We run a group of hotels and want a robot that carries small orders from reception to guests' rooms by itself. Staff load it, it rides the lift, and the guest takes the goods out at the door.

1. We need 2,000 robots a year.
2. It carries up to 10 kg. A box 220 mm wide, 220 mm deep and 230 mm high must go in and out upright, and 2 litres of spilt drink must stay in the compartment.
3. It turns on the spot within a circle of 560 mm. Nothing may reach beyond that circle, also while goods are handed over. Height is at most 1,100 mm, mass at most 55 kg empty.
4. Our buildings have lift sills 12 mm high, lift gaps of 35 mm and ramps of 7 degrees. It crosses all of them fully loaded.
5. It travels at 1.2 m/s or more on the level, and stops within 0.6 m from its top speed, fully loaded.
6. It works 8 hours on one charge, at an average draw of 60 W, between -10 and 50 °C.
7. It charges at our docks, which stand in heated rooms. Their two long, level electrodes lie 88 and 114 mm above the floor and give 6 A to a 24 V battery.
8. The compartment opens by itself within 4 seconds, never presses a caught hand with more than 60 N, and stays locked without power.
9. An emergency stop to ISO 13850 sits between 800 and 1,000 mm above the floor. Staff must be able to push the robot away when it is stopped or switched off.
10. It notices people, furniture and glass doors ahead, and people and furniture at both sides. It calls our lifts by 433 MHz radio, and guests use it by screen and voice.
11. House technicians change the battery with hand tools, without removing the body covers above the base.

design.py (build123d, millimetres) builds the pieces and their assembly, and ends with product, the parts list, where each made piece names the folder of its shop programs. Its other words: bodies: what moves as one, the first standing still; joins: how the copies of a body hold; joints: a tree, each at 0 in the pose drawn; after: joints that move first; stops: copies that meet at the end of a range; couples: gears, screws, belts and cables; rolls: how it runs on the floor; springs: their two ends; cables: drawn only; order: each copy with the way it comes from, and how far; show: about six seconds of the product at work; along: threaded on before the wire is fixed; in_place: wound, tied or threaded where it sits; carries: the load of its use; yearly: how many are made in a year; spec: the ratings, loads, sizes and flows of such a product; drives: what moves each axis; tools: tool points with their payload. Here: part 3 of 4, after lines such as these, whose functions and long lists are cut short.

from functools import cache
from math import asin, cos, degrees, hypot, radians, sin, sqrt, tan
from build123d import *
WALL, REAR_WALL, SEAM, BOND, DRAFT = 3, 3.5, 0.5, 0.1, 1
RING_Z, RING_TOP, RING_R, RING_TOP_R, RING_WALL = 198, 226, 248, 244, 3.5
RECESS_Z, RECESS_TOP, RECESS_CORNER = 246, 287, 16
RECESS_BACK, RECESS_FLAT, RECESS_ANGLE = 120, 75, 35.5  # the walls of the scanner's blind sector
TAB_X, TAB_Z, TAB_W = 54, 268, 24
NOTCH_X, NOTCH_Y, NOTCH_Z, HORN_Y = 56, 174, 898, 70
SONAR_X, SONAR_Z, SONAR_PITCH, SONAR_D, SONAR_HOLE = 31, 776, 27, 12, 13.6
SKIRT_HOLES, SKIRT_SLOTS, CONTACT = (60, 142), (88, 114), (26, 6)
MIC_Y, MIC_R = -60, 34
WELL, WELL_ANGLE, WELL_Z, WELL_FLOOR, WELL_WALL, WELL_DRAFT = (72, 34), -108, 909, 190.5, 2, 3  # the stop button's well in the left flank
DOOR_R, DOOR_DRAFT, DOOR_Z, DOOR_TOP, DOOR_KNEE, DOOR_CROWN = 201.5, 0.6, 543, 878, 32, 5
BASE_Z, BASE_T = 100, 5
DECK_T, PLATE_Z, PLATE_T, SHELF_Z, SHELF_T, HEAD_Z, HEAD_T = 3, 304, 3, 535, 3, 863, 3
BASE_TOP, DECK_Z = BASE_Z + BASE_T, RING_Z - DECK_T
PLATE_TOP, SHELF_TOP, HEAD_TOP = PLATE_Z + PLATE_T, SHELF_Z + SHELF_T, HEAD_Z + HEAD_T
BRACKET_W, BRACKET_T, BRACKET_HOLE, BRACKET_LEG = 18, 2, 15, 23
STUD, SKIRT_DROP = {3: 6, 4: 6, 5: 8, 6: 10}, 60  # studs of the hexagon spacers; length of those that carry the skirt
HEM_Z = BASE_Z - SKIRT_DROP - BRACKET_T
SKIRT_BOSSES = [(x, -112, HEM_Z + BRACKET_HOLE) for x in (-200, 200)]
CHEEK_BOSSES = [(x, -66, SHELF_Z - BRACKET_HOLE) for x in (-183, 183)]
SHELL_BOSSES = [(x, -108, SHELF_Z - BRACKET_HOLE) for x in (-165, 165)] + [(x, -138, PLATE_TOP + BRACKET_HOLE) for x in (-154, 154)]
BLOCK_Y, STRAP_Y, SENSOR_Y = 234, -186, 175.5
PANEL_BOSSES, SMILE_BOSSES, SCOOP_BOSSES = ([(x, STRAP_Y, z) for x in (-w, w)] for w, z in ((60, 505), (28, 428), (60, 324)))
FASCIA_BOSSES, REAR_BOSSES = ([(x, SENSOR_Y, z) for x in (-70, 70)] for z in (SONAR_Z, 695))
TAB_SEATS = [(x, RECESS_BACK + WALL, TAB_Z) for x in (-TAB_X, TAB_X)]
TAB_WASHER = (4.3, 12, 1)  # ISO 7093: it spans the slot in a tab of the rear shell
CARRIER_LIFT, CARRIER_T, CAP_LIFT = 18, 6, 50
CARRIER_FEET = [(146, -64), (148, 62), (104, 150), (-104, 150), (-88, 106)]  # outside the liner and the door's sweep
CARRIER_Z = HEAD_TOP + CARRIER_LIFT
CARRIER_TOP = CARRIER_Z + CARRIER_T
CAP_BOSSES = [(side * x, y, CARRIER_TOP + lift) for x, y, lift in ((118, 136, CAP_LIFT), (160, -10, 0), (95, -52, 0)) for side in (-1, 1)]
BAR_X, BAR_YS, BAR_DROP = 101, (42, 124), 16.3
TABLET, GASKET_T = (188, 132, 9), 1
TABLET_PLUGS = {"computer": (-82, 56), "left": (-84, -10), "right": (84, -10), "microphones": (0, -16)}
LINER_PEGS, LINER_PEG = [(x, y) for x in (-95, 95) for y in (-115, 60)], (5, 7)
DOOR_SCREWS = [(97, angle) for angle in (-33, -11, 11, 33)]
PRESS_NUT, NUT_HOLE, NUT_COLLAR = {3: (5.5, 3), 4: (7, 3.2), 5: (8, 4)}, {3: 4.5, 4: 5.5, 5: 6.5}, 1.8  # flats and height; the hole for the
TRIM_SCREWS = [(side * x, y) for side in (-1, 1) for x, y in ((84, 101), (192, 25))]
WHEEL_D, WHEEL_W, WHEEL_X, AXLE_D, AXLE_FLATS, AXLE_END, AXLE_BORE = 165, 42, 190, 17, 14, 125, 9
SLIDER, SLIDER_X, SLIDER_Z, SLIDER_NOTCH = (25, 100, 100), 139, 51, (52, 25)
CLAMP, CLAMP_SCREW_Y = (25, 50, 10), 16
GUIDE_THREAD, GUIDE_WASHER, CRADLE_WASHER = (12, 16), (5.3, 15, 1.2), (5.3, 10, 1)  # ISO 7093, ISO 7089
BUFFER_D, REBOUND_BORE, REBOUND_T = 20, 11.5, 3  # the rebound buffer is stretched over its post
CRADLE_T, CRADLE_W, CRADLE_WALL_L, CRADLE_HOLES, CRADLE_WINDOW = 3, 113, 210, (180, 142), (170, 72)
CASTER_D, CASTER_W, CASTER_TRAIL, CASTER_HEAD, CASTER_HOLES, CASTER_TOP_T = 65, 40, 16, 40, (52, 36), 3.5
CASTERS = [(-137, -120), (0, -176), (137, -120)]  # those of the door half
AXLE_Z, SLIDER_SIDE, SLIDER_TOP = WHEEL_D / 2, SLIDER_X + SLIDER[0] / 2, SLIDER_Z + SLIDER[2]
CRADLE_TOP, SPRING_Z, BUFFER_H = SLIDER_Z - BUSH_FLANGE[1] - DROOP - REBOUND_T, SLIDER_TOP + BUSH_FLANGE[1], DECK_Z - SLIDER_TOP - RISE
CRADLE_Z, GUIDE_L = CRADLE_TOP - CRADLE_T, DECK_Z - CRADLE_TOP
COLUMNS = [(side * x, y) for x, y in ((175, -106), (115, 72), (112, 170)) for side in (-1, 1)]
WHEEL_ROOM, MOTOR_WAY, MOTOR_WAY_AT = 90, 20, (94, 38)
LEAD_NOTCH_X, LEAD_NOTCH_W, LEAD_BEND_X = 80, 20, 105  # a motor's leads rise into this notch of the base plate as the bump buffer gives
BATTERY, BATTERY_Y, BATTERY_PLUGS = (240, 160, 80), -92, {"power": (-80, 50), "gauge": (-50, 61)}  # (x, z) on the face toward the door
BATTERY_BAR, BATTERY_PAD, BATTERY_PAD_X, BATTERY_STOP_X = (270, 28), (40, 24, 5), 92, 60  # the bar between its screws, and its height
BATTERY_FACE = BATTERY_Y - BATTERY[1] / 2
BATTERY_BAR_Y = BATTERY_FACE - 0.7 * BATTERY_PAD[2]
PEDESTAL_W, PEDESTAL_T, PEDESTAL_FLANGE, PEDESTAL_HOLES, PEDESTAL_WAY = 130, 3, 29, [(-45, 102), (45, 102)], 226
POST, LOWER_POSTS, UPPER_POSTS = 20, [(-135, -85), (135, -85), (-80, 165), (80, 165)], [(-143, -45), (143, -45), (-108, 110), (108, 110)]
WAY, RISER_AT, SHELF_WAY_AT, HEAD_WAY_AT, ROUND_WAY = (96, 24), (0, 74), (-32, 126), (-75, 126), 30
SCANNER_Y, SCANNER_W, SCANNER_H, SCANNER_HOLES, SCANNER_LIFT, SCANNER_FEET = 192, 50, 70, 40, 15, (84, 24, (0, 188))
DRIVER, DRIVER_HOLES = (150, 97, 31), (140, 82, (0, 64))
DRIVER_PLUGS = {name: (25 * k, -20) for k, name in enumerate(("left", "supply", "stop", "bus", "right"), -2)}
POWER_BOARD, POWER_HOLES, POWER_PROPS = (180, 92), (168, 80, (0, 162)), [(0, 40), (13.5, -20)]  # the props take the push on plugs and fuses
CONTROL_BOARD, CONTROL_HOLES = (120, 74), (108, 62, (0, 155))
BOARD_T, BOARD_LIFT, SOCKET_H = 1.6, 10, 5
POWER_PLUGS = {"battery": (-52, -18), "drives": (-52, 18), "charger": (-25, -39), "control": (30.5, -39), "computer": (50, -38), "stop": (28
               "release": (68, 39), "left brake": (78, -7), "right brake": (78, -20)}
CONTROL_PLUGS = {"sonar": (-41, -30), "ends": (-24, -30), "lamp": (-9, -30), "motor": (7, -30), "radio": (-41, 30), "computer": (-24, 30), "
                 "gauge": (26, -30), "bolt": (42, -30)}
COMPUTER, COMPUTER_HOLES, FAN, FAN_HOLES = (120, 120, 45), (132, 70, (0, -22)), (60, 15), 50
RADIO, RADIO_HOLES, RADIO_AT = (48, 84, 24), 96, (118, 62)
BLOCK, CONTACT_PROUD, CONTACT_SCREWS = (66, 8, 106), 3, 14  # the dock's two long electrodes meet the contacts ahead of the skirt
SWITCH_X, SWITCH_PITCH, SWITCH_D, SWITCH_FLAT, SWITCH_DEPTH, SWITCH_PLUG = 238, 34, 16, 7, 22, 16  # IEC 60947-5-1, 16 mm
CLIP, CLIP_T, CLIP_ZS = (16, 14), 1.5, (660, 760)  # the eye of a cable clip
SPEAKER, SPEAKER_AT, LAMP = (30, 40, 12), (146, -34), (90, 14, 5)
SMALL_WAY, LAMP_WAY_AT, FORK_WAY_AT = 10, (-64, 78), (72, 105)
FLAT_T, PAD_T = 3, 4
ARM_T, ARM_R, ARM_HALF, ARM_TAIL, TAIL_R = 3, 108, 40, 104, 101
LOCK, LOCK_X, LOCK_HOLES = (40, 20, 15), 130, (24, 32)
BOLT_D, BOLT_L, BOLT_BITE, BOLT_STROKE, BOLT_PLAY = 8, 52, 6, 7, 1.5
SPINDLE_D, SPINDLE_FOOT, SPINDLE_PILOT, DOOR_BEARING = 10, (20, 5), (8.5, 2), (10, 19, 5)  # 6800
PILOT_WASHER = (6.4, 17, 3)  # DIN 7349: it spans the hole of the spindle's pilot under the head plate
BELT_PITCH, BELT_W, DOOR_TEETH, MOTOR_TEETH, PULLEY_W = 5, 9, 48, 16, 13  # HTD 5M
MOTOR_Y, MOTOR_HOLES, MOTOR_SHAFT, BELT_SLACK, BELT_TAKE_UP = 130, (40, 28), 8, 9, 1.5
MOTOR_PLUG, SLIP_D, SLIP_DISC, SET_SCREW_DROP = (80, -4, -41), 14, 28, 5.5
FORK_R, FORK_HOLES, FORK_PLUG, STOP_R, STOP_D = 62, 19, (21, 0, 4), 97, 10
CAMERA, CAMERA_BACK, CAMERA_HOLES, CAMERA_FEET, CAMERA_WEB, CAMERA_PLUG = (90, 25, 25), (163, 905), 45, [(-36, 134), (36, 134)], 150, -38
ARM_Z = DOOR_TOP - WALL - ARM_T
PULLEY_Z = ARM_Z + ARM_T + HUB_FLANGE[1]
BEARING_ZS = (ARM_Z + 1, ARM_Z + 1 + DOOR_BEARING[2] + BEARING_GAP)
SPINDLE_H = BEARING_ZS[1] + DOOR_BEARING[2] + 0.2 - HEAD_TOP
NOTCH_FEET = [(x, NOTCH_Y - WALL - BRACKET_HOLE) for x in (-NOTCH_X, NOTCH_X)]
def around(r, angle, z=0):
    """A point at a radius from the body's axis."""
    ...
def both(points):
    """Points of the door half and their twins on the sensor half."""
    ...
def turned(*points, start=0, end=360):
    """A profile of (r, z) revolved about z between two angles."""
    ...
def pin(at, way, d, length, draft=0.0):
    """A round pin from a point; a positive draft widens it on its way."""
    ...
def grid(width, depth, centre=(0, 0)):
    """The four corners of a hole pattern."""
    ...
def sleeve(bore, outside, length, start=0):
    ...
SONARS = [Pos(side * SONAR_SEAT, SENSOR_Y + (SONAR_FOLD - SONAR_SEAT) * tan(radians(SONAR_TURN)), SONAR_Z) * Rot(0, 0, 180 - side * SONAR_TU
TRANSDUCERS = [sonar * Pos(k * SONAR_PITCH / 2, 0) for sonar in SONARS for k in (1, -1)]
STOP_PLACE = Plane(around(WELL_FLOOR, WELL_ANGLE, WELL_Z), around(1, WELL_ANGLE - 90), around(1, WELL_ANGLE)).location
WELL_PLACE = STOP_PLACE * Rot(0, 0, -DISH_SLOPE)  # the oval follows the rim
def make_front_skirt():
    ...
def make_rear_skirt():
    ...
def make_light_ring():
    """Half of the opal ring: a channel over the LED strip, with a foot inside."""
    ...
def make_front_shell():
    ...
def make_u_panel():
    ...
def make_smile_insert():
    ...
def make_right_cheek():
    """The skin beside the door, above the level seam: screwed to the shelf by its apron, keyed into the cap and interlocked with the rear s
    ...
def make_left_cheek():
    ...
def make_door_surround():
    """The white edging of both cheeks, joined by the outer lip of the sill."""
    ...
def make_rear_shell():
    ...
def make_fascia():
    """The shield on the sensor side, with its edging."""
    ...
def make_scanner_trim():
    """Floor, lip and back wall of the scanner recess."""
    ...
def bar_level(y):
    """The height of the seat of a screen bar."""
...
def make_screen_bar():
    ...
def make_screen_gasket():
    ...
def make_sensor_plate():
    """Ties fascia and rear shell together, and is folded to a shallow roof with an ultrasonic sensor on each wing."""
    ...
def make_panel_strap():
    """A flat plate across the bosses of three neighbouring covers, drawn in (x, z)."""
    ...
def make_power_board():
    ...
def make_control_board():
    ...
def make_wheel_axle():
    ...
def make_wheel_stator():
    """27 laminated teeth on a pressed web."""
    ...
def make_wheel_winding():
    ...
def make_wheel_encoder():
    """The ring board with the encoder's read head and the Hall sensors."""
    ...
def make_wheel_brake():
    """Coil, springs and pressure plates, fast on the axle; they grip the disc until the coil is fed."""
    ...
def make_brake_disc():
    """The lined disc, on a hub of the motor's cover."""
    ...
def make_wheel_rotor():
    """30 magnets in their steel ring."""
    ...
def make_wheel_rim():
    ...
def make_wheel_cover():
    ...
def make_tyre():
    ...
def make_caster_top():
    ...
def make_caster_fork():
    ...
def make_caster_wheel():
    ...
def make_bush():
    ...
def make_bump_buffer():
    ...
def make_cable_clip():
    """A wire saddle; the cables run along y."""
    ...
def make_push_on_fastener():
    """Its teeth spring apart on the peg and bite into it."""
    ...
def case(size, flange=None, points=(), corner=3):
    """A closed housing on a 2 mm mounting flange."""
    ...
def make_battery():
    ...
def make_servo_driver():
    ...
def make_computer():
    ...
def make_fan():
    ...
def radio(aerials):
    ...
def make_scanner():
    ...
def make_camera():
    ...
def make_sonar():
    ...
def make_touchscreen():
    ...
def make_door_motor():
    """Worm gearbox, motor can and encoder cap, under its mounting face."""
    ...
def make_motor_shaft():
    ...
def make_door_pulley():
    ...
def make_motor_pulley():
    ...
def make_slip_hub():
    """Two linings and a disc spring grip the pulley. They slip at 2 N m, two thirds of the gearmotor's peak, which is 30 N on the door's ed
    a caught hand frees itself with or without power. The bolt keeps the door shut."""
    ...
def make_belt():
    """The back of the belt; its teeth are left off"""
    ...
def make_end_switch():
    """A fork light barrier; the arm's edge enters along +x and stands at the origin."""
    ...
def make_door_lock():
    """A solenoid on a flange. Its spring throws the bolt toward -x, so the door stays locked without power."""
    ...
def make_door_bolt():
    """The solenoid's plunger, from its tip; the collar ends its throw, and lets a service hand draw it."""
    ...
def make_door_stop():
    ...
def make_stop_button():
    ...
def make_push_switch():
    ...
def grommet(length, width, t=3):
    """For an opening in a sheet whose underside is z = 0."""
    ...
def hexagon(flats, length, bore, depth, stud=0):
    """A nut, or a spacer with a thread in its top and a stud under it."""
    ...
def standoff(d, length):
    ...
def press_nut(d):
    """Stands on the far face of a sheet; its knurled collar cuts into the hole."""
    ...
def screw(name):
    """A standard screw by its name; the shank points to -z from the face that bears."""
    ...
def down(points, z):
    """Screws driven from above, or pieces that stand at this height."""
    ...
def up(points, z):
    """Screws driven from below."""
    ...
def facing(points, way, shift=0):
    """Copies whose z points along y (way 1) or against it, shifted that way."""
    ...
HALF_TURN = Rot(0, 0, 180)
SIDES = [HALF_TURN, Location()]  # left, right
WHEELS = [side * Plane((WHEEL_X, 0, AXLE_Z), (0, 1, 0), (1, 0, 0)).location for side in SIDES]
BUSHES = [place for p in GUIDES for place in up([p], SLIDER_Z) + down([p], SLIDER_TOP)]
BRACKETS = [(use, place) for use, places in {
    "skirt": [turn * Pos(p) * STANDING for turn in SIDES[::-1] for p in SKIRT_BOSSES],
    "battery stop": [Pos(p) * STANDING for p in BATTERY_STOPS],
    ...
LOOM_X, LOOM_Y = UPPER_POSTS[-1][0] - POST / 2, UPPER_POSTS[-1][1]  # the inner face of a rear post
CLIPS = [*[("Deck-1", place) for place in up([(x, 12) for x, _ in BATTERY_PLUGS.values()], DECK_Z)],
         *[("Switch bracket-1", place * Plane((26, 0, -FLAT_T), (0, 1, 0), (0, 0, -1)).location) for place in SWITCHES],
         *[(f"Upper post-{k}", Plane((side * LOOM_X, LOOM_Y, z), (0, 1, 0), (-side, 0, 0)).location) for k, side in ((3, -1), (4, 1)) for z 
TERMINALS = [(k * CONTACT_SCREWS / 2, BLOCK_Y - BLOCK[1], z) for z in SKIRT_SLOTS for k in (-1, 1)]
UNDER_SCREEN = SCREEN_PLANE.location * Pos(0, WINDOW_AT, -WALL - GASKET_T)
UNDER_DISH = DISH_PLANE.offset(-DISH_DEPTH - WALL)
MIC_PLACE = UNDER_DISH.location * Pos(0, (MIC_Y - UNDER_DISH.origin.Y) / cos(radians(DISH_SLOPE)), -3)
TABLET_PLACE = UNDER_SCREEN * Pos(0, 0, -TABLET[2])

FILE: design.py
POWER_Z, CONTROL_Z, SCANNER_Z = BASE_TOP + BOARD_LIFT, PLATE_TOP + BOARD_LIFT, RING_Z + SCANNER_LIFT + FLAT_T
FAN_Z, CLAMP_Z = PLATE_TOP + COMPUTER[2], AXLE_Z - AXLE_FLATS / 2 - CLAMP[2]
BOLT_TIP = (ARM_R - BOLT_BITE, 0, HEAD_TOP + LOCK[2] / 2)

SCREWS = {
    "Caster screw, thread lock": ("ISO7380 M5x8", up(CASTER_SCREWS, BASE_Z - CASTER_TOP_T)),
    "Cradle screw, thread lock": ("ISO7380 M5x8", up(CRADLE_SCREWS, BASE_Z - CRADLE_T - CRADLE_WASHER[2])),
    "Guide screw, thread lock": ("ISO7380 M5x10", up(GUIDES, CRADLE_Z - GUIDE_WASHER[2])),
    "Clamp screw, thread lock": ("ISO4762 M6x20", up(grid(2 * SLIDER_X, 2 * CLAMP_SCREW_Y), CLAMP_Z)),
    "Foot screw, thread lock": ("ISO7380 M5x6", up(BLOCK_FEET, BASE_Z - BRACKET_T) + down(BATTERY_FEET, BASE_TOP + BRACKET_T)),
    "Battery screw, thread lock": ("ISO7380 M4x10", facing(BATTERY_FIXINGS, -1, FLAT_T)),
    "Driver screw": ("ISO7380 M4x8", down(grid(*DRIVER_HOLES), BASE_TOP + 2)),
    "Board screw": ("ISO4762 M3x5", down(POWER_POSTS, POWER_Z + BOARD_T) + down(grid(*CONTROL_HOLES), CONTROL_Z + BOARD_T)),
    "Skirt screw": ("TAPPING 4.2x13", [turn * place for turn in SIDES[::-1] for place in facing(SKIRT_BOSSES, 1, BRACKET_T)]),
    "Block screw": ("ISO7380 M4x12", [place for way in (-1, 1) for place in facing([(0, way * BLOCK_Y, z) for z in SKIRT_HOLES], way, WALL)]),
    "Hanger screw": ("ISO7380 M4x16", [turn * place for turn in SIDES[::-1] for place in facing(BLOCK_FIXINGS, -1, BLOCK[1])]),
    "Terminal screw": ("ISO4762 M3x14", facing(TERMINALS, -1, 0.5)),
    "Hem screw": ("ISO7380 M5x10", up(HEM_SCREWS, HEM_Z)),
    "Deck screw, thread lock": ("ISO4762 M6x12", down(COLUMNS + GUIDES, RING_Z)),
    "Ring screw": ("ISO7380 M4x12", down(RING_NUTS + SWITCH_SCREWS, RING_Z + RING_WALL)),
    "Pedestal screw, thread lock": ("ISO7380 M5x10", up(PEDESTAL_SCREWS, DECK_Z) + down(PEDESTAL_SCREWS, PLATE_TOP)),
    "Scanner screw": ("ISO4762 M3x8", up(grid(SCANNER_HOLES, SCANNER_HOLES, (0, SCANNER_Y)), SCANNER_Z - FLAT_T)),
    "Scanner plate screw": ("ISO7380 M4x8", down(grid(*SCANNER_FEET), SCANNER_Z)),
    "Trim screw": ("ISO7380 M4x8", down(TRIM_SCREWS, RECESS_Z)),
    "Post screw, thread lock": ("ISO7380 M5x16", up(LOWER_POSTS, PLATE_Z) + up(UPPER_POSTS, SHELF_Z) + down(LOWER_POSTS, SHELF_TOP) + down(UPPER_POSTS, HEAD_TOP)),
    "Bracket screw": ("ISO7380 M4x10", down(SHELF_FEET, SHELF_TOP) + up(PLATE_FEET, PLATE_Z) + down(CAMERA_FEET, HEAD_TOP + BRACKET_T)),
    "Spacer screw": ("ISO7380 M4x8", down(NOTCH_FEET, NOTCH_Z + BRACKET_HOLE)),
    "Unit screw": ("ISO7380 M4x10", down(grid(*COMPUTER_HOLES) + RADIO_SCREWS, PLATE_TOP + 2)),
    "Fan screw": ("ISO4762 M3x20", down(grid(FAN_HOLES, FAN_HOLES, COMPUTER_HOLES[2]), FAN_Z + FAN[1])),
    "Track screw": ("ISO7380 M4x10", down(TRACK_SCREWS, SHELF_TOP + WALL)),
    "Spindle screw, thread lock": ("ISO7380 M6x12", up([(0, 0)], HEAD_Z - PILOT_WASHER[2]) + down([(0, 0)], HEAD_TOP + SPINDLE_H + 1.6)),
    "Motor screw, thread lock": ("ISO7380 M4x8", down(grid(*MOTOR_HOLES, (0, MOTOR_Y)), HEAD_TOP)),
    "Set screw, thread lock": ("ISO4026 M4x5", [Pos(8, MOTOR_Y, PULLEY_Z - SET_SCREW_DROP) * Rot(0, 90, 0)]),
    "Switch screw": ("ISO4762 M3x8", down(FORK_SCREWS, HEAD_TOP + 3)),
    "Lock screw, thread lock": ("ISO7380 M4x10", down(LOCK_SCREWS, HEAD_TOP + 2)),
    "Stop bracket screw": ("ISO7380 M4x8", down(WELL_SCREWS, CARRIER_TOP + BRACKET_T)),
    "Camera screw": ("ISO4762 M3x5", [CAMERA_PLANE.location * place for place in up([(-CAMERA_HOLES / 2, 0), (CAMERA_HOLES / 2, 0)], -BRACKET_T)]),
    "Hub screw, thread lock": ("ISO4762 M3x20", down(HUB_SCREWS, PULLEY_Z + PULLEY_W)),
    "Door screw": ("ISO7380 M4x10", [Pos(around(r, angle, DOOR_TOP)) for r, angle in DOOR_SCREWS]),
    "Bar screw": ("TAPPING 4.2x13", [place for y in BAR_YS for place in up([(-BAR_X, y), (BAR_X, y)], bar_level(y) - FLAT_T)]),
    "Cap screw": ("ISO7380 M4x12", up(CAP_BOSSES, CARRIER_Z)),
    "Carrier screw": ("ISO7380 M6x12", up(CARRIER_FEET, HEAD_Z)),
    "Panel screw": ("TAPPING 4.2x13", facing(PANEL_BOSSES + SMILE_BOSSES + SCOOP_BOSSES, 1, FLAT_T)),
    "Shell screw": ("TAPPING 4.2x13", facing(SHELL_BOSSES + CHEEK_BOSSES, 1, BRACKET_T)),
    "Sonar screw": ("ISO4762 M3x8", [place * Pos(0, 0, -FLAT_T) * Rot(180, 0, 0) for place in TRANSDUCERS]),
    "Fascia screw": ("TAPPING 4.2x13", facing(FASCIA_BOSSES + REAR_BOSSES, -1, FLAT_T)),
    "Rear screw": ("ISO7380 M4x10", facing(TAB_SEATS, 1, TAB_WASHER[2]) + facing([(x, NOTCH_Y, NOTCH_Z) for x in (-NOTCH_X, NOTCH_X)], 1)),
}

# Press nuts by thread, each with the sheet that it sits in
NUTS = {d: [(sheet, place) for sheet, places in seats.items() for place in places] for d, seats in {
    3: {"Head plate-1": up(FORK_SCREWS, HEAD_Z)},
    4: {**{f"Cover bracket-{k}": [place * Pos(0, BRACKET_HOLE, BRACKET_T)] for k, (use, place) in enumerate(BRACKETS, 1) if use not in ("skirt", "battery stop")},
        "Switch bracket-1": up(SWITCH_SCREWS, DECK_Z - FLAT_T),
        "Deck-1": up(DECK_NUTS, DECK_Z),
        "Pedestal-1": facing([(x, RECESS_BACK, TAB_Z) for x in (-TAB_X, TAB_X)], -1, PEDESTAL_T),
        "Electronics plate-1": up(grid(*COMPUTER_HOLES) + RADIO_SCREWS, PLATE_Z),
        "Shelf-1": up(TRACK_SCREWS, SHELF_Z),
        "Head plate-1": up(CAMERA_FEET + NOTCH_FEET + LOCK_SCREWS, HEAD_Z),
        "Door arm-1": up([tuple(around(r, angle)) for r, angle in DOOR_SCREWS], ARM_Z)},
    5: {**{f"Pedestal-{k}": [Rot(0, 0, turn) * place for place in down(PEDESTAL_HOLES, RING_Z + PEDESTAL_T) + up(PEDESTAL_HOLES, PLATE_Z - PEDESTAL_T)]
           for k, turn in enumerate(PEDESTAL_TURNS, 1)},
        "Head plate-1": up(STOPS, HEAD_Z)},
}.items()}


def nuts(d):
    return at([place for _, place in NUTS[d]], press_nut(d))


def screws(name):
    kind, places = SCREWS[name]
    return at(places, screw(kind))


def at(places, piece):
    return [place * piece for place in places]


if __name__ == "__main__":
    assembly = Compound(children=[
        Pos(0, 0, BASE_Z) * make_base_plate(),  # Base plate-1
        *at(down(COLUMNS, BASE_TOP), standoff(6, DECK_Z - BASE_TOP)),  # Deck standoff
        *at(up(HEM_SCREWS, BASE_Z), standoff(5, SKIRT_DROP)),  # Skirt spacer
        *at(down(MOTOR_WAYS, BASE_Z), grommet(MOTOR_WAY, MOTOR_WAY, BASE_T)),  # Base grommet
        *at(down(both(CASTERS), 0), make_caster_top()),  # Caster top
        *at(down(both(CASTERS), 0), make_caster_fork()),  # Caster fork
        *at([Pos(x, y - CASTER_TRAIL, CASTER_D / 2) * Rot(0, turn, 0) for x, y in both(CASTERS) for turn in (-90, 90)], make_caster_wheel()),  # Caster wheel
        Location() * make_cradle(),  # Cradle-1
        *at(up(CRADLE_SCREWS, BASE_Z - CRADLE_T), sleeve(*CRADLE_WASHER)),  # Cradle washer
        *at(down(GUIDES, CRADLE_TOP), make_guide_post()),  # Guide post
        *at(up(GUIDES, CRADLE_Z), sleeve(*GUIDE_WASHER)),  # Guide washer
        *at(down(GUIDES, CRADLE_TOP), sleeve(REBOUND_BORE, BUFFER_D, REBOUND_T)),  # Rebound buffer
        *at(down(SLIDERS, SLIDER_Z), make_wheel_slider()),  # Wheel slider
        *at(BUSHES, make_bush()),  # Bush
        *at(down(SLIDERS, SLIDER_TOP), make_bump_buffer()),  # Bump buffer
        *at(down(GUIDES, SPRING_Z), make_spring()),  # Spring
        *at(down(SLIDERS, CLAMP_Z), make_axle_clamp()),  # Axle clamp
        *at(WHEELS, make_wheel_axle()),  # Wheel axle
        *at(WHEELS, make_wheel_stator()),  # Wheel stator
        *at(WHEELS, make_wheel_winding()),  # Wheel winding
        *at(WHEELS, make_wheel_encoder()),  # Wheel encoder
        *at(WHEELS, make_wheel_brake()),  # Wheel brake
        *at(WHEELS, make_brake_disc()),  # Wheel brake disc
        *at([wheel * Pos(0, 0, z) for wheel in WHEELS for z in (-18, 8)], sleeve(AXLE_D, 22.8, 10)),  # Wheel bearing inner
        *at([wheel * Pos(0, 0, z) for wheel in WHEELS for z in (-18, 8)], sleeve(22.9, 35, 10)),  # Wheel bearing outer
        *at(WHEELS, make_wheel_rotor()),  # Wheel rotor
        *at(WHEELS, make_wheel_rim()),  # Wheel rim
        *at(WHEELS, make_wheel_cover()),  # Wheel cover
        *at(WHEELS, make_tyre()),  # Tyre
        Pos(0, BATTERY_Y, BASE_TOP) * make_battery(),  # Battery-1
        *at(facing([(0, BATTERY_BAR_Y, BASE_TOP + BRACKET_HOLE)], -1), make_battery_bar()),  # Battery bar

        *at(facing([(x, BATTERY_BAR_Y, BASE_TOP + BRACKET_HOLE) for x in (-BATTERY_PAD_X, BATTERY_PAD_X)], 1), make_battery_pad()),  # Battery pad
        Pos(0, BATTERY_Y, BASE_TOP) * Rot(0, 0, 90) * make_battery_strap(),  # Battery strap-1
        *at([place for _, place in CLIPS], make_cable_clip()),  # Cable clip
        Pos(*DRIVER_HOLES[2], BASE_TOP) * make_servo_driver(),  # Servo driver-1
        *at(down(POWER_POSTS, BASE_TOP) + down(grid(*CONTROL_HOLES), PLATE_TOP), standoff(3, BOARD_LIFT)),  # Board spacer
        Pos(*POWER_HOLES[2], POWER_Z) * make_power_board(),  # Power board-1
        Location() * make_front_skirt(),  # Front skirt-1
        HALF_TURN * make_rear_skirt(),  # Rear skirt-1
        *at([place for _, place in BRACKETS], make_cover_bracket()),  # Cover bracket
        *at([place for way in (1, -1) for place in facing([(0, -way * BLOCK_Y, BLOCK_Z)], way)], make_contact_block()),  # Contact block
        *at(facing([(0, BLOCK_Y, z) for z in SKIRT_SLOTS], 1), make_charging_contact()),  # Charging contact
        *at(facing(TERMINALS, -1), sleeve(3.2, 7, 0.5)),  # Terminal spring washer
        Pos(0, 0, DECK_Z) * make_deck(),  # Deck-1
        *at([Pos(*RISER_AT, DECK_Z), Pos(*RISER_AT, PLATE_Z), Pos(*SHELF_WAY_AT, SHELF_Z)], grommet(*WAY)),  # Riser grommet
        Rot(0, 0, -90) * make_switch_bracket(),  # Switch bracket-1
        SWITCHES[0] * make_push_switch(),  # Brake release switch-1
        SWITCHES[1] * make_push_switch(),  # Power switch-1
        Rot(0, 0, WELL_ANGLE) * make_stop_bracket(),  # Stop bracket-1
        WELL_PLACE * make_stop_well(),  # Stop well-1
        STOP_PLACE * make_stop_button(),  # Emergency stop button-1
        *at([place * Pos(0, 0, -FLAT_T - 3) for place in SWITCHES] + [STOP_PLACE * Pos(0, 0, -WELL_WALL - BRACKET_T - 3)], hexagon(19, 3, SWITCH_D, 3)),  # Panel nut
        Pos(0, 0, RING_Z) * turned((235, 0), (240, 0), (240, 10), (235, 10), start=-85, end=268),  # LED strip-1
        *at(SIDES[::-1], make_light_ring()),  # Light ring
        *at([Rot(0, 0, turn) for turn in PEDESTAL_TURNS], make_pedestal()),  # Pedestal
        *at(down(grid(*SCANNER_FEET), RING_Z), standoff(4, SCANNER_LIFT)),  # Low spacer
        Pos(0, 0, SCANNER_Z - FLAT_T) * make_scanner_plate(),  # Scanner plate-1
        Pos(0, SCANNER_Y, SCANNER_Z) * make_scanner(),  # Laser scanner-1
        *at(down(TRIM_SCREWS, RING_Z) + down(NOTCH_FEET, HEAD_TOP), standoff(4, RECESS_Z - WALL - RING_Z)),  # Cover spacer
        Location() * make_scanner_trim(),  # Scanner trim-1
        Pos(0, 0, PLATE_Z) * make_electronics_plate(),  # Electronics plate-1
        *at(down(LOWER_POSTS, PLATE_TOP), make_lower_post()),  # Lower post
        Pos(*COMPUTER_HOLES[2], PLATE_TOP) * make_computer(),  # Computer-1
        Pos(*COMPUTER_HOLES[2], FAN_Z) * make_fan(),  # Fan-1
        Pos(*RADIO_AT, PLATE_TOP) * radio((-14, 14)),  # Router-1
        Pos(-RADIO_AT[0], RADIO_AT[1], PLATE_TOP) * radio((0,)),  # Lift radio-1
        Pos(*CONTROL_HOLES[2], CONTROL_Z) * make_control_board(),  # Control board-1
        Pos(0, 0, SHELF_Z) * make_shelf(),  # Shelf-1
        *at(down(UPPER_POSTS, SHELF_TOP), make_upper_post()),  # Upper post
        *at([Rot(0, 0, turn) * Pos(0, 0, SHELF_TOP) for turn in TRACK_TURNS], make_door_track()),  # Door track
        Location() * make_liner(),  # Liner-1
        *at(up(LINER_PEGS, SHELF_Z), make_push_on_fastener()),  # Push-on fastener
        Pos(0, 0, SHELF_TOP + WALL) * make_mat(),  # Mat-1
        Pos(0, 0, HEAD_Z) * make_head_plate(),  # Head plate-1
        *at([Pos(*HEAD_WAY_AT, HEAD_Z), *facing([(0, RECESS_BACK, PEDESTAL_WAY)], -1)], grommet(ROUND_WAY, ROUND_WAY)),  # Round grommet
        *at(down([LAMP_WAY_AT, FORK_WAY_AT], HEAD_Z), grommet(SMALL_WAY, SMALL_WAY)),  # Small grommet
        Pos(0, LAMP_WAY_AT[1], HEAD_Z - LAMP[2]) * case(LAMP),  # Lamp-1
        Pos(0, 0, HEAD_TOP) * make_door_spindle(),  # Door spindle-1
        Pos(0, 0, HEAD_Z - PILOT_WASHER[2]) * sleeve(*PILOT_WASHER),  # Pilot washer-1
        Pos(0, MOTOR_Y, HEAD_Z) * make_door_motor(),  # Door motor-1
        Pos(0, MOTOR_Y, HEAD_Z) * make_motor_shaft(),  # Door motor shaft-1
        Pos(0, MOTOR_Y, PULLEY_Z) * make_motor_pulley(),  # Motor pulley-1
        Pos(0, MOTOR_Y, PULLEY_Z) * make_slip_hub(),  # Slip hub-1
        Pos(0, 0, PULLEY_Z + (PULLEY_W - BELT_W) / 2) * make_belt(),  # Belt-1
        Pos(0, 0, PULLEY_Z) * make_door_pulley(),  # Door pulley-1
        Pos(0, 0, ARM_Z) * make_door_hub(),  # Door hub-1
        *at([Pos(0, 0, z) for z in BEARING_ZS], sleeve(DOOR_BEARING[0], 12.9, DOOR_BEARING[2])),  # Door bearing inner
        *at([Pos(0, 0, z) for z in BEARING_ZS], sleeve(13, *DOOR_BEARING[1:])),  # Door bearing outer
        Pos(0, 0, BEARING_ZS[0] + DOOR_BEARING[2]) * make_bearing_spacer(),  # Bearing spacer-1
        Pos(0, 0, BEARING_ZS[0] + DOOR_BEARING[2]) * make_spindle_spacer(),  # Spindle spacer-1
        Pos(0, 0, HEAD_TOP + SPINDLE_H) * sleeve(6.4, 12, 1.6),  # Spindle washer-1
        Pos(0, 0, ARM_Z) * make_door_arm(),  # Door arm-1
        Location() * make_door(),  # Door-1
        *at(FORKS, make_end_switch()),  # End switch
        *at(down(STOPS, HEAD_TOP), make_door_stop()),  # Door buffer
        Pos(LOCK_X, 0, HEAD_TOP) * make_door_lock(),  # Door lock-1
        Pos(BOLT_TIP) * Rot(0, 90, 0) * make_door_bolt(),  # Door bolt-1
        Location() * make_camera_bracket(),  # Camera bracket-1
        CAMERA_PLANE.location * make_camera(),  # Depth camera-1
        Location() * make_top_cap(),  # Top cap-1
        *at([Pos(p) * Rot(180, 0, 0) for p in CAP_BOSSES], sleeve(4, 5, 6, -6)),  # Insert
        *at([Pos(p) * Rot(180, 0, 0) for p in CAP_BOSSES[:2]], standoff(4, CAP_LIFT)),  # Long cap spacer
        Pos(0, 0, CARRIER_Z) * make_cap_carrier(),  # Cap carrier-1
        *at(up(CARRIER_FEET, CARRIER_Z), standoff(6, CARRIER_LIFT)),  # Carrier spacer
        UNDER_SCREEN * Pos(0, 0, -GASKET_T / 2) * make_screen_gasket(),  # Screen gasket-1
        TABLET_PLACE * make_touchscreen(),  # Touchscreen-1
        *at([Pos(0, y, bar_level(y)) for y in BAR_YS], make_screen_pad()),  # Screen pad
        *at([Pos(0, y, bar_level(y) - FLAT_T) for y in BAR_YS], make_screen_bar()),  # Screen bar
        *at([UNDER_DISH.location * Pos(side * SPEAKER_AT[0], SPEAKER_AT[1], -SPEAKER[2]) for side in (-1, 1)], case(SPEAKER, corner=8)),  # Loudspeaker
        MIC_PLACE * pin((0, 0, 0), (0, 0, 1), 2 * MIC_R + 10, 3),  # Microphone array-1
        Location() * make_front_shell(),  # Front shell-1
        Location() * make_u_panel(),  # U panel-1
        Location() * make_smile_insert(),  # Smile insert-1
        *at(facing([(0, STRAP_Y, 0)], 1), make_panel_strap()),  # Panel strap
        Location() * make_left_cheek(),  # Left cheek-1
        Location() * make_right_cheek(),  # Right cheek-1
        Location() * make_door_surround(),  # Door surround-1
        Location() * make_rear_shell(),  # Rear shell-1
        *at(facing(TAB_SEATS, 1), sleeve(*TAB_WASHER)),  # Tab washer
        Location() * make_fascia(),  # Fascia-1
        SENSOR_PLATE_PLACE * make_sensor_plate(),  # Sensor plate-1
        *at(SONARS, make_sonar()),  # Ultrasonic sensor
        *nuts(3),  # Press nut M3
        *nuts(4),  # Press nut M4
        *nuts(5),  # Press nut M5
        *screws("Caster screw, thread lock"),  # Caster screw, thread lock
        *screws("Cradle screw, thread lock"),  # Cradle screw, thread lock
        *screws("Guide screw, thread lock"),  # Guide screw, thread lock
        *screws("Foot screw, thread lock"),  # Foot screw, thread lock
        *screws("Clamp screw, thread lock"),  # Clamp screw, thread lock
        *screws("Battery screw, thread lock"),  # Battery screw, thread lock
        *screws("Driver screw"),  # Driver screw
        *screws("Board screw"),  # Board screw
        *screws("Skirt screw"),  # Skirt screw
        *screws("Block screw"),  # Block screw
        *screws("Hanger screw"),  # Hanger screw
        *screws("Terminal screw"),  # Terminal screw
        *screws("Hem screw"),  # Hem screw
        *screws("Deck screw, thread lock"),  # Deck screw, thread lock
        *screws("Ring screw"),  # Ring screw
        *screws("Pedestal screw, thread lock"),  # Pedestal screw, thread lock
        *screws("Scanner screw"),  # Scanner screw
        *screws("Scanner plate screw"),  # Scanner plate screw
        *screws("Trim screw"),  # Trim screw
        *screws("Post screw, thread lock"),  # Post screw, thread lock
        *screws("Bracket screw"),  # Bracket screw
        *screws("Spacer screw"),  # Spacer screw
        *screws("Unit screw"),  # Unit screw
        *screws("Fan screw"),  # Fan screw
        *screws("Track screw"),  # Track screw
        *screws("Spindle screw, thread lock"),  # Spindle screw, thread lock
        *screws("Motor screw, thread lock"),  # Motor screw, thread lock
        *screws("Set screw, thread lock"),  # Set screw, thread lock
        *screws("Switch screw"),  # Switch screw
        *screws("Lock screw, thread lock"),  # Lock screw, thread lock
        *screws("Stop bracket screw"),  # Stop bracket screw
        *screws("Camera screw"),  # Camera screw
        *screws("Hub screw, thread lock"),  # Hub screw, thread lock
        *screws("Door screw"),  # Door screw
        *screws("Bar screw"),  # Bar screw
        *screws("Cap screw"),  # Cap screw
        *screws("Carrier screw"),  # Carrier screw
        *screws("Panel screw"),  # Panel screw
        *screws("Shell screw"),  # Shell screw
        *screws("Sonar screw"),  # Sonar screw
        *screws("Fascia screw"),  # Fascia screw
        *screws("Rear screw"),  # Rear screw
    ])


def copies(name, first, last=None):
    """copies("Pin", 3) is Pin-1 to Pin-3; copies("Pin", 3, 4) is Pin-3 and Pin-4."""
    return [f"{name}-{k}" for k in (range(first, last + 1) if last else range(1, first + 1))]


def every(name):
    return copies(name, len(SCREWS[name][1]))


def brackets(*uses):
    return [f"Cover bracket-{k}" for k, (use, _) in enumerate(BRACKETS, 1) if use in uses]


def made(material, finish, *names):
    return {name: {"folder": name.lower().replace(" ", "_"), "material": material, "finish": finish} for name in names}


def unit(name, finish, grams, **more):
    return {"bought": name, "finish": finish, "grams": grams, **more}


def threads(d, points, start, end, male=False):
    pitch = {3: 0.5, 4: 0.7, 5: 0.8, 6: 1, 16: 1}[d]
    return [{"male": male, "d": d, "pitch": pitch, "from": [x, y, start], "to": [x, y, end]} for x, y in points]


def spacer(d, length):
    return unit(f"hexagon spacer M{d} x {length}, male-female", "nickel", round(0.02 * d * d * length, 1), material="steel",
                threads=threads(d, [(0, 0)], length, length - 2 * d) + threads(d, [(0, 0)], 0, -STUD[d], True))


ABOVE, BELOW, FRONT, BACK, RIGHT, LEFT = [0, 0, 1], [0, 0, -1], [0, -1, 0], [0, 1, 0], [1, 0, 0], [-1, 0, 0]


def put(what, way=None, travel=40):
    step = {"put": [what] if isinstance(what, str) else what}
    return {**step, "from": list(way), "travel": travel} if way else step


def group(name, steps, way, travel):
    """Built aside, then fitted as one."""
    return [{"group": name, "steps": steps}, put("@" + name, way, travel)]


def with_nuts(sheet):
    """A sheet, and its nuts pressed in one by one."""
    return [put(sheet)] + [put(f"Press nut M{d}-{k}", Plane(place).z_dir, 12) for d, seats in NUTS.items() for k, (host, place) in enumerate(seats, 1) if host == sheet]


def fitted(sheets, way, travel=40):
    return [step for sheet in sheets for step in group(sheet.lower() + " with nuts", with_nuts(sheet), way, travel)]


def stator_side(k):
    return [f"Wheel {part}-{k}" for part in ("axle", "stator", "winding", "encoder", "brake")] + copies("Wheel bearing inner", 2 * k - 1, 2 * k)


def rotor_side(k):
    return [f"Tyre-{k}"] + [f"Wheel {part}-{k}" for part in ("rotor", "rim", "cover", "brake disc")] + copies("Wheel bearing outer", 2 * k - 1, 2 * k)


def slider_steps(k):
    """A slider with its bushes, buffer and motor, lowered onto its two posts."""
    bushes = copies("Bush", 4 * k - 3, 4 * k)
    return group(f"slider {k}", [put(f"Wheel slider-{k}"), put(bushes[::2], BELOW), put([*bushes[1::2], f"Bump buffer-{k}"], ABOVE), put(stator_side(k) + rotor_side(k), BELOW, 130),
                                 put(f"Axle clamp-{k}", BELOW, 90), put(copies("Clamp screw, thread lock", 2 * k - 1, 2 * k), BELOW, 100)], ABOVE, 210)


def caster(k):
    return [f"Caster top-{k}", f"Caster fork-{k}", *copies("Caster wheel", 2 * k - 1, 2 * k)]


def skirt_steps(k, name, inside, outside):
    half = [put(name + "-1"), put(brackets("skirt")[2 * k - 2:2 * k], inside, 160), put(copies("Skirt screw", 2 * k - 1, 2 * k), inside, 170)]
    return [*group(name.lower(), half, outside, 260), put(copies("Block screw", 2 * k - 1, 2 * k), outside)]


WHITE, ORANGE, ZINC, STEEL, ALUMINIUM = "#f2efea plastic", "#d9482b plastic", "zinc steel", "mild steel S235", "aluminium 5052-H32"
HUB_MOTOR = "hub servo motor 6.5 inch, 24 V 150 W, 5 N m rated, 12 N m peak, with 4096-count encoder, Hall sensors and spring-applied brake 6 N m, 24 V 8 W"
CASTER = "twin-wheel swivel castor 65 mm with polyurethane treads, 100 high, plate 64 x 48 with holes on 52 x 36, 50 kg"
GEARMOTOR = "worm gear motor 58 x 40 with 4 x M4 on 40 x 28 and a long 8 mm D shaft, 24 V 10 W, 15 rpm, 1.5 N m rated, 3 N m peak, self-locking, with Hall encoder and suppression capacitors"
SLIP_PULLEY = "toothed pulley HTD 5M, 16 teeth, on a friction torque limiter set to 2 N m, D bore 8"
SOLENOID = "solenoid bolt 24 V 8 W, thrown by its spring, 8 mm bolt, 7 mm stroke, 3 N pull, 800 N across the bolt"
WHEEL_NAMES = {1: "left", 2: "right"}
CASTER_NUMBERS = range(1, 2 * len(CASTERS) + 1)


def lead(d, colour, *corners, start="frame"):
    """A cable along straight runs, bent at 3.6 diameters' radius; its first run may lie on a moving body."""
    points = [Vector(p) for p in corners]
    ways = [(b - a).normalized() for a, b in zip(points, points[1:])]
    through = [(points[0], ways[0])]
    for corner, before, after in zip(points[1:], ways, ways[1:]):
        reach = 3.6 * d * tan(radians(before.get_angle(after)) / 2) + 0.5
        through += [(corner - before * reach, before), (corner + after * reach, after)]
    through.append((points[-1], ways[-1]))
    return {"d": d, "finish": colour + " rubber", "through": [[start if k < 3 else "frame", list(p), list(way)] for k, (p, way) in enumerate(through)]}


def pair(d, apart, *corners):
    """A red and a black wire side by side."""
    return [lead(d, colour, *(Vector(p) + Vector(apart) * k for p in corners)) for colour, k in (("red", 0.5), ("black", -0.5))]


def on_power(name, rise, dx=0):
    """From a socket of the power board straight up to a height."""
    x, y = POWER_PLUGS[name]
    return [(x + dx, y + POWER_HOLES[2][1], z) for z in (POWER_Z + BOARD_T, rise)]


def on_control(name, rise, dx=0):
    x, y = CONTROL_PLUGS[name]
    return [(x + dx, y + CONTROL_HOLES[2][1], z) for z in (CONTROL_Z + BOARD_T + SOCKET_H, rise)]


def on_computer(x, reach):
    return [(x, y, PLATE_TOP + 26) for y in (COMPUTER_HOLES[2][1] + COMPUTER[1] / 2 + 4, reach)]


def to_driver(name, rise):
    x, y = DRIVER_PLUGS[name]
    return [(x, y + DRIVER_HOLES[2][1], z) for z in (rise, BASE_TOP + DRIVER[2] + 8)]


def to_battery(name, reach):
    """Through its clip under the deck, over the battery's strap, and down to a socket."""
    (x, z), lane = BATTERY_PLUGS[name], DECK_Z - 4.2
    return [(x, 40, lane), (x, BATTERY_FACE - reach, lane), (x, BATTERY_FACE - reach, BASE_TOP + z), (x, BATTERY_FACE - SOCKET_H, BASE_TOP + z)]


def from_wheel(side, off, top):
    """Out of a motor's axle, in a loop inside the cradle that takes up the wheel's travel, and up through the base plate."""
    x, y = MOTOR_WAY_AT
    return [(side * u, v, z) for u, v, z in ((AXLE_END, -off, AXLE_Z), (LEAD_BEND_X, -off, AXLE_Z), (25 - off, -8 - off, 62), (25 - off, y + 4 + off, 55), (x, y + off, 55), (x, y + off, top))]


def to_switch(place):
    """Round the tyre and through the clip on the bracket."""
    return [(place * Pos(u, 0, -SWITCH_PLUG)).position for u in (WHEEL_ROOM, SWITCH_D / 2 - SOCKET_H)]


def to_radio(side, rise):
    return [(side * RADIO_AT[0], RADIO_AT[1] + 20, z) for z in (rise, PLATE_TOP + RADIO[2] + 5)]


def to_tablet(name, low, dx=0):
    end = (TABLET_PLACE * Pos(*TABLET_PLUGS[name], -SOCKET_H)).position + (dx, 0, 0)
    return [(end.X, end.Y, low), end]


def to_fork(k, reach):
    return [(FORKS[k] * Pos(FORK_PLUG) * Pos(u, 0)).position for u in (reach, 0)]


def to_sonar(k, low):
    end = (TRANSDUCERS[k] * Pos(0, -10 - SOCKET_H, 5)).position
    return [(end.X, end.Y, low), end]


def up_post(side, off, dy, top):
    """Through the two clips of a rear post."""
    return [(side * (LOOM_X - off), LOOM_Y + dy, z) for z in (CLIP_ZS[0] - 25, top)]


def through_head(dx, dy, top):
    return [(HEAD_WAY_AT[0] + dx, HEAD_WAY_AT[1] + dy, z) for z in (830, top)]


# Rails: VBAT, 25.6 V from the battery, 25 A fuse; charged at 6 A from the two contacts through a diode and a 10 A fuse.
#   VSW, 25.6 V behind the power switch, 5 A: converters, light ring, lamp and, through release switch and stop button (RUN), relay coil, precharge and brakes.
#   VMOT, 25.6 V behind that relay, 30 A: servo driver, 23 A with both wheels at peak torque and full speed, and, through 3 A, door bridge and bolt.
#   12 V 5 A from the power board: computer, which feeds scanner, fan, router, camera and tablet, 42 W in all. 5 V and 3.3 V on the control board.
#   Ground meets the frame at one plated mounting hole of the power board.
# Stop button: one contact drops the relay and the brakes at once, the other opens the driver's wired stop input. The computer stays on.
#   VMOT stays dead until a reset on the screen. The controller then starts the precharge, which a timer on the board ends after about a second,
#   and closes the relay only if VMOT has risen; VMOT before that tells it of a welded contact.
# Hub motors with encoders: servo driver, one motor lead each. Their brakes, 0.7 A together, hang on the power board: the controller lifts them from RUN
# Brake release switch: feeds the brakes from ahead of the power switch and opens RUN, so the robot can be pushed when stopped or off, but never driven.
#   The controller parks at 10% of charge, which leaves three hours of release.
# Door motor with encoder, bolt, end switches, lamp, ring: control board, which carries the gyro and accelerometer and reads VSW and the dock's voltage.
#   Servo driver, the battery's gauge (charge, current, temperature), ultrasonic sensors, lift radio: its RS485.
# Most leads have several cores. Their keyed plugs and the ring lugs at the charging contacts are left off
CABLES = [
    *pair(4.5, (4.8, 0, 0), *on_power("battery", 182), (-80, 75, 182), *to_battery("power", 32)),  # 4 mm2
    lead(3, "grey", *on_control("gauge", 392), (-10, 78, 392), (-10, 78, 180), (-50, 62, 186), *to_battery("gauge", 22)),
    lead(7, "red", *on_power("drives", 170), *to_driver("supply", 172)),
    lead(3, "yellow", *on_power("driver", 168), *to_driver("stop", 168)),
    *[lead(6, "black", *from_wheel(s, -1.3, 172), *to_driver(side, 172), start=f"{side} slider") for side, s in (("left", -1), ("right", 1))],
    *[lead(2.5, "black", *from_wheel(s, 3.1, rise), (s * 90, 116, rise), *on_power(f"{side} brake", rise)[::-1], start=f"{side} slider") for side, s, rise in (("left", -1, 150), ("right", 1, 136))],
    lead(3, "red", *on_power("charger", 150, 2.5), *[(-CONTACT_SCREWS / 2, BLOCK_Y - 10, z) for z in (150, SKIRT_SLOTS[1] + 2.75)]),
    lead(3, "black", *on_power("charger", 156, -2.5), *[(CONTACT_SCREWS / 2, BLOCK_Y - y, z) for y, z in ((17, 156), (17, BASE_Z), (10, SKIRT_SLOTS[0] + 2.75))]),
    lead(4, "yellow", *on_power("stop", 184), (-24, 110, 184), (-24, 70, 184), (-24, 70, 400), (-52, 126, 450), (-52, 126, 570), *up_post(-1, 4, 0, 810), (-80, 140, 810), (-80, 140, 700), (-45, 140, 700),
         (-45, 140, 800), *through_head(7, 1, 902), *[(STOP_PLACE * Pos(u, 0, -SWITCH_PLUG)).position for u in (36, SWITCH_D / 2 - SOCKET_H)]),  # its loop lets the cap lift off
    lead(4, "yellow", *on_power("release", 153), (130, 190, 153), *to_switch(SWITCHES[0])),
    lead(4, "black", *on_power("switch", 142), (125, 135, 142), *to_switch(SWITCHES[1])),
    lead(5, "red", *on_power("control", 160), (22, 78, 160), (22, 78, 375), *on_control("supply", 375)[::-1]),
    lead(4, "yellow", *on_power("computer", 168), (32, 78, 168), *on_computer(32, 78)[::-1]),
    lead(4, "grey", *on_control("drives", 368), (12, 150, 368), (9, 78, 368), (9, 78, 176), *to_driver("bus", 176)),
    lead(5, "blue", *on_computer(0, 72), (0, 72, PEDESTAL_WAY), (0, SCANNER_Y - SCANNER_W / 2 - SOCKET_H, PEDESTAL_WAY)),
    lead(3, "white", *on_control("ring", 384), (-38, 76, 384), (-38, 76, 215), (-110, 50, 215), (-175, 0, RING_Z + 5), (-237, 0, RING_Z + 5), around(237.5, -85, RING_Z + 5)),
    lead(4, "grey", *on_computer(-16, 75), (-16, 105, 362), *on_control("computer", 362)[::-1]),
    lead(2, "black", *on_computer(16, 58), (16, 58, FAN_Z + 8), (16, COMPUTER_HOLES[2][1] + FAN[0] / 2, FAN_Z + 8)),
    lead(4, "grey", *on_computer(48, 62), (60, 70, 372), *to_radio(1, 372)),
    lead(4, "grey", *on_control("radio", 366), *to_radio(-1, 366)),
    lead(4, "black", *on_control("motor", 570), *up_post(1, 7, 3, 778), *[Vector(MOTOR_PLUG) + (0, MOTOR_Y, HEAD_Z - drop) for drop in (18, 0)]),
    *pair(1.4, (1.3, 1.3, 0), *on_control("lamp", 585), *up_post(-1, 12, -5, 780), *through_head(-3, -8, 879), (*LAMP_WAY_AT, 879), (*LAMP_WAY_AT, HEAD_Z - 4), (-LAMP[0] / 2, LAMP_WAY_AT[1], HEAD_Z - 4)),
    lead(2.5, "grey", *on_control("ends", 565, 2), *up_post(1, 11, -4, 780), *[(FORK_WAY_AT[0] - 1.4, FORK_WAY_AT[1], z) for z in (812, 878)], *to_fork(0, 21)),
    lead(2.5, "black", *on_control("bolt", 480), (10, 126, 520), (10, 126, 560), *up_post(1, 5, -4, 780), *[(FORK_WAY_AT[0] + 1.4, FORK_WAY_AT[1], z) for z in (818, 878)],
         *[(LOCK_X, y, HEAD_TOP + 9) for y in (45, LOCK[1] / 2 + SOCKET_H)]),
    lead(2.5, "grey", *on_control("ends", 580, -2), *up_post(-1, 9, 0, 785), *through_head(3, -7, 877), *to_fork(1, 10)),
    lead(3, "grey", *on_control("sonar", 575), *up_post(-1, 12, 4, 790), (-45, 125, 790), (-45, 125, 625), (-45, 160, 625), (-45, 160, 720), *to_sonar(0, 740)),  # its loop lets the rear covers stand off
    lead(3, "grey", *to_sonar(1, 745)[::-1], *to_sonar(2, 745)),
    lead(4, "blue", *on_computer(-48, 90), (-72, 126, 450), (-72, 126, 570), *up_post(-1, 4, -5, 780), *through_head(-6, 1, 930),
         *[CAMERA_PLANE.from_local_coords((CAMERA_PLUG, 0, -back)) for back in (35, SOCKET_H)]),
    lead(4, "black", *on_computer(-32, 90), (-62, 126, 450), (-62, 126, 570), *up_post(-1, 4, 5, 795), (-97, 148, 795), (-97, 148, 685), (-62, 148, 685), (-62, 148, 790),
         *through_head(0, 7, 885), *to_tablet("computer", 920)),  # its loop lets the cap lift off
    *[wire for side, s in (("left", -1), ("right", 1)) for wire in pair(1.4, (0, 2, 0), (s * (SPEAKER_AT[0] - SPEAKER[0] / 2), 76, 925), *to_tablet(side, 925))],
    *[wire for x in (-1.5, 1.5) for wire in pair(1.2, (1.5, 0, 0), (MIC_PLACE * Pos(x, MIC_R + 5, 0.8)).position, (x, 0, 909), *to_tablet("microphones", 912, x))],  # USB: supply and data
]

product = {
    "name": "Hotel delivery robot",
    "yearly": 2000,
    "pieces": {
        **made("PC-ABS", WHITE, "Front skirt", "Rear skirt"),
        **made("ABS", WHITE, "Top cap", "Door surround", "Fascia", "Scanner trim", "Liner"),
        **made("ABS", ORANGE, "Front shell", "Rear shell", "Left cheek", "Right cheek", "U panel", "Smile insert"),
        **made("ABS", "yellow plastic", "Stop well"),
        **made("PC", "#0b0b10 plastic", "Door"),
        **made("PC", "#19f0b4 plastic", "Light ring"),
        **made("acetal (POM)", "white plastic", "Door track"),
        **made("acetal (POM)", "black plastic", "Contact block"),
        **made(STEEL, ZINC, "Base plate", "Cradle", "Deck", "Pedestal", "Electronics plate", "Shelf", "Axle clamp", "Door arm", "Battery bar", "Battery strap", "Camera bracket", "Stop bracket"),
        **made(STEEL, "black paint", "Switch bracket"),
        **made("steel DC01", ZINC, "Cover bracket"),
        **made("stainless steel 303", "stainless steel", "Door spindle"),
        **made("hardened shaft steel", "steel", "Guide post"),
        **made("spring steel", "blackened steel", "Spring"),
        **made(ALUMINIUM, "aluminium", "Scanner plate", "Screen bar", "Sensor plate", "Panel strap"),
        **made(ALUMINIUM, "white paint", "Head plate"),
        **made(ALUMINIUM, "black paint", "Cap carrier"),
        **made("aluminium 6061-T6", "aluminium", "Wheel slider", "Door hub", "Bearing spacer", "Spindle spacer"),
        **made("aluminium 6063-T6", "aluminium", "Lower post", "Upper post"),
        **made("brass C360", "nickel", "Charging contact"),
        **made("rubber EPDM", "black rubber", "Mat"),
        **made("foam", "black foam", "Battery pad", "Screen pad", "Screen gasket"),
        **made("FR4", "green", "Power board", "Control board"),
        "Wheel axle": unit(HUB_MOTOR, "steel", 140, material="steel"),
        "Wheel stator": unit(HUB_MOTOR, "steel", 760, material="steel"),
        "Wheel winding": unit(HUB_MOTOR, "copper", 380, material="copper"),
        "Wheel encoder": unit(HUB_MOTOR, "green plastic", 15),
        "Wheel brake": unit(HUB_MOTOR, ZINC, 520, material="steel"),
        "Wheel brake disc": unit(HUB_MOTOR, "steel", 60, material="steel"),
        "Wheel bearing inner": unit(HUB_MOTOR, "steel", 13, material="steel"),
        "Wheel bearing outer": unit(HUB_MOTOR, "steel", 26, material="steel"),
        "Wheel rotor": unit(HUB_MOTOR, "steel", 320, material="steel"),
        "Wheel rim": unit(HUB_MOTOR, "black paint", 280, material="aluminium"),
        "Wheel cover": unit(HUB_MOTOR, "aluminium", 150, material="aluminium"),
        "Tyre": unit(HUB_MOTOR, "black rubber", 470, material="rubber"),
        "Caster top": unit(CASTER, ZINC, 115, material="steel"),
        "Caster fork": unit(CASTER, "grey paint", 190, material="zinc"),
        "Caster wheel": unit(CASTER, "dark grey plastic", 45, material="PA6"),
        "Bush": unit("flanged polymer plain bush 12 x 14 x 12", "dark grey plastic", 1, material="acetal (POM)"),
        "Guide washer": unit("large washer ISO 7093 M5", ZINC, 1.5, material="steel"),
        "Pilot washer": unit("thick washer DIN 7349 M6", ZINC, 4.6, material="steel"),
        "Tab washer": unit("large washer ISO 7093 M4", ZINC, 0.8, material="steel"),
        "Bump buffer": unit(f"rubber buffer {BUFFER_D} x {BUFFER_H} on a steel disc with stud M6 x {STUD[6]}", "black rubber", 18, material="rubber", threads=threads(6, [(0, 0)], 0, -STUD[6], True)),
        "Rebound buffer": unit(f"rubber washer {REBOUND_BORE} x {BUFFER_D} x {REBOUND_T}", "black rubber", 0.8, material="rubber"),
        "Battery": unit("LiFePO4 battery pack 25.6 V 20 Ah, 30 A, with fuse, thermistor, RS485 charge gauge and BMS protection that blocks charging below 0 degrees C", "#27508c plastic", 5000),
        "Servo driver": unit("two-channel hub servo driver 24 V, 15 A rated, 30 A peak, RS485, with a wired stop input that frees the windings", "black paint", 430),
        "Computer": unit("navigation computer 12 V 20 W with heat sink", "dark grey paint", 850, threads=threads(3, grid(FAN_HOLES, FAN_HOLES), COMPUTER[2], COMPUTER[2] - 8)),
        "Fan": unit("fan 60 x 15, 12 V 1 W", "black plastic", 35),
        "Router": unit("4G and Wi-Fi router, USB 5 V 3 W", "black plastic", 150),
        "Lift radio": unit("lift call radio 433 MHz, RS485, 5 V 1 W", "black plastic", 110),
        "Laser scanner": unit("laser scanner 270 degrees, 10 m, 12 V 3.6 W", "black plastic", 130, threads=threads(3, grid(SCANNER_HOLES, SCANNER_HOLES), 0, 7)),
        "Depth camera": unit("stereo depth camera 90 x 25 x 25, USB 5 V 2 W", "black paint", 75, threads=threads(3, [(-CAMERA_HOLES / 2, 0), (CAMERA_HOLES / 2, 0)], 0, 7)),
        "Ultrasonic sensor": unit("twin ultrasonic ranger, RS485, 5 V 0.1 W", "black plastic", 18, threads=threads(3, [(-SONAR_PITCH / 2, 0), (SONAR_PITCH / 2, 0)], 0, 7)),
        "Touchscreen": unit("8 inch tablet module with touch display, 5 V 6 W", "#5f86e0 plastic", 340),
        "Loudspeaker": unit("box loudspeaker 4 ohm 3 W with adhesive gasket", "black plastic", 25),

        "Microphone array": unit("seven-microphone array, USB 5 V 0.5 W, with adhesive gasket", "black plastic", 18),
        "Lamp": unit("self-adhesive LED light bar 24 V 2 W", "white plastic", 18),
        "LED strip": unit("self-adhesive side-emitting RGB LED strip 24 V 10 W", "#19f0b4 plastic", 85, material="silicone"),
        "Emergency stop button": unit("emergency stop button 16 mm, latching, turn to reset, 2 NC, 30 V 3 A, short body, 22 deep over its terminals", "red plastic", 16, threads=threads(16, [(0, 0)], 0, -10, True)),
        "Power switch": unit("latching push switch 16 mm, 36 V 5 A, short body, 22 deep over its terminals", "stainless steel", 14, threads=threads(16, [(0, 0)], 0, -10, True)),
        "Brake release switch": unit("latching push switch 16 mm, 1 NO and 1 NC, 36 V 3 A, short body, 22 deep over its terminals", "black plastic", 14, threads=threads(16, [(0, 0)], 0, -10, True)),
        "Panel nut": unit("panel nut M16 x 1", "nickel", 3, material="brass", threads=threads(16, [(0, 0)], 0, 3)),
        "Door motor": unit(GEARMOTOR, ZINC, 340, threads=threads(4, grid(*MOTOR_HOLES), 0, -8)),
        "Door motor shaft": unit(GEARMOTOR, "steel", 20, material="steel"),
        "Door lock": unit(SOLENOID, ZINC, 75, material="steel"),
        "Door bolt": unit(SOLENOID, "steel", 22, material="steel"),
        "Motor pulley": unit(SLIP_PULLEY, "aluminium", 10, material="aluminium"),
        "Slip hub": unit(SLIP_PULLEY, "blackened steel", 55, material="steel", threads=[{"male": False, "d": 4, "pitch": 0.7, "from": [9, 0, -SET_SCREW_DROP], "to": [3, 0, -SET_SCREW_DROP]}]),
        "Door pulley": unit("toothed pulley HTD 5M, 48 teeth, bore 26, 4 holes on 36", "aluminium", 130, material="aluminium"),
        "Belt": unit("toothed belt HTD 425-5M-9, 5 mm pitch", "black rubber", 15, material="rubber"),
        "Door bearing inner": {"bought": "BEARING 6800"},
        "Door bearing outer": {"bought": "BEARING 6800"},
        "End switch": unit("fork light barrier 5 mm, 5 V 0.1 W", "black plastic", 4),  # the arm breaks its beam and never touches it
        "Door buffer": unit("buffer pin 10 x 8: steel core 8 with M5 stud, in a rubber jacket", "black rubber", 5, threads=threads(5, [(0, 0)], 0, -7, True)),
        "Riser grommet": unit("oval cable grommet 96 x 24", "black rubber", 5, material="rubber"),
        "Round grommet": unit("cable grommet 30", "black rubber", 2, material="rubber"),
        "Base grommet": unit("cable grommet 20 for 5 mm plate", "black rubber", 1.5, material="rubber"),
        "Small grommet": unit("cable grommet 10", "black rubber", 0.5, material="rubber"),
        "Cable clip": unit("self-adhesive locking wire saddle 16 x 14", "white plastic", 1, material="PA6"),
        "Push-on fastener": unit("push-on fastener for a 5 mm peg", "blackened steel", 0.2, material="spring steel", flexible=True),
        "Deck standoff": spacer(6, DECK_Z - BASE_TOP),
        "Skirt spacer": spacer(5, SKIRT_DROP),
        "Board spacer": spacer(3, BOARD_LIFT),
        "Low spacer": spacer(4, SCANNER_LIFT),
        "Cover spacer": spacer(4, RECESS_Z - WALL - RING_Z),
        "Long cap spacer": spacer(4, CAP_LIFT),
        "Carrier spacer": spacer(6, CARRIER_LIFT),
        **{f"Press nut M{d}": unit(f"press-in nut M{d} with knurled collar {NUT_HOLE[d]} x {NUT_COLLAR}", ZINC, round(0.07 * d * d, 1), material="steel",
                                   threads=threads(d, [(0, 0)], -NUT_COLLAR, height)) for d, (_, height) in PRESS_NUT.items()},
        "Insert": {"bought": "INSERT M4x6"},
        "Terminal spring washer": {"bought": "DIN137 M3"},
        "Cradle washer": {"bought": "ISO7089 M5"},
        "Spindle washer": {"bought": "ISO7089 M6"},
        **{name: {"bought": kind} for name, (kind, _) in SCREWS.items()},
    },
    "bodies": {
        "frame": ["Base plate-1"],
        **{f"{side} slider": [f"Wheel slider-{k}", *copies("Bush", 4 * k - 3, 4 * k), f"Bump buffer-{k}", f"Axle clamp-{k}", *copies("Clamp screw, thread lock", 2 * k - 1, 2 * k), *stator_side(k)]
           for k, side in WHEEL_NAMES.items()},
        **{f"{side} wheel": rotor_side(k) for k, side in WHEEL_NAMES.items()},
        **{f"caster fork {k}": [f"Caster fork-{k}"] for k in CASTER_NUMBERS},
        **{f"caster wheel {k}": copies("Caster wheel", 2 * k - 1, 2 * k) for k in CASTER_NUMBERS},
        "door": ["Door-1", "Door arm-1", "Door hub-1", "Door pulley-1", "Bearing spacer-1", *copies("Door bearing outer", 2), *every("Hub screw, thread lock"), *every("Door screw"),
                 *[f"Press nut M4-{k}" for k, (sheet, _) in enumerate(NUTS[4], 1) if sheet == "Door arm-1"]],
        "door bolt": ["Door bolt-1"],
        "door motor shaft": ["Door motor shaft-1", "Slip hub-1", "Motor pulley-1", "Set screw, thread lock-1"],
    },
    "joins": [
        *[[f"Press nut M{d}-{k}", sheet, "press"] for d, seats in NUTS.items() for k, (sheet, _) in enumerate(seats, 1)],
        *[[f"Bush-{k}", f"Wheel slider-{(k + 3) // 4}", "press"] for k in range(1, 9)],
        *[[fastener, "Liner-1", "clamp"] for fastener in copies("Push-on fastener", 4)],
        *[[ring, "Door hub-1", "press"] for ring in copies("Door bearing outer", 2)],
        *[[insert, "Top cap-1", "press"] for insert in copies("Insert", 6)],  # melted in; drawn at the hole's size without their knurl
        *[[ring, plate, "snap"] for ring, plate in zip(copies("Riser grommet", 3) + copies("Round grommet", 2), ("Deck-1", "Electronics plate-1", "Shelf-1", "Head plate-1", "Pedestal-1"))],
        *[[ring, plate, "snap"] for name, plate in (("Small grommet", "Head plate-1"), ("Base grommet", "Base plate-1")) for ring in copies(name, 2)],
        ["Mat-1", "Liner-1", "rests"], *[[cover, "Door surround-1", "glue"] for cover in ("Left cheek-1", "Right cheek-1", "U panel-1")],
        *[[part, "Top cap-1", "glue"] for part in ("Screen gasket-1", "Loudspeaker-1", "Loudspeaker-2", "Microphone array-1")],  # here and below: adhesive tape
        *[[f"Screen pad-{k}", f"Screen bar-{k}", "glue"] for k in (1, 2)],
        ["Touchscreen-1", "Screen gasket-1", "glue"], *[[pad, "Battery bar-1", "glue"] for pad in copies("Battery pad", 2)],
        *[[f"Cable clip-{k}", host, "glue"] for k, (host, _) in enumerate(CLIPS, 1)],
        ["LED strip-1", "Deck-1", "glue"], ["Lamp-1", "Head plate-1", "glue"],
    ],
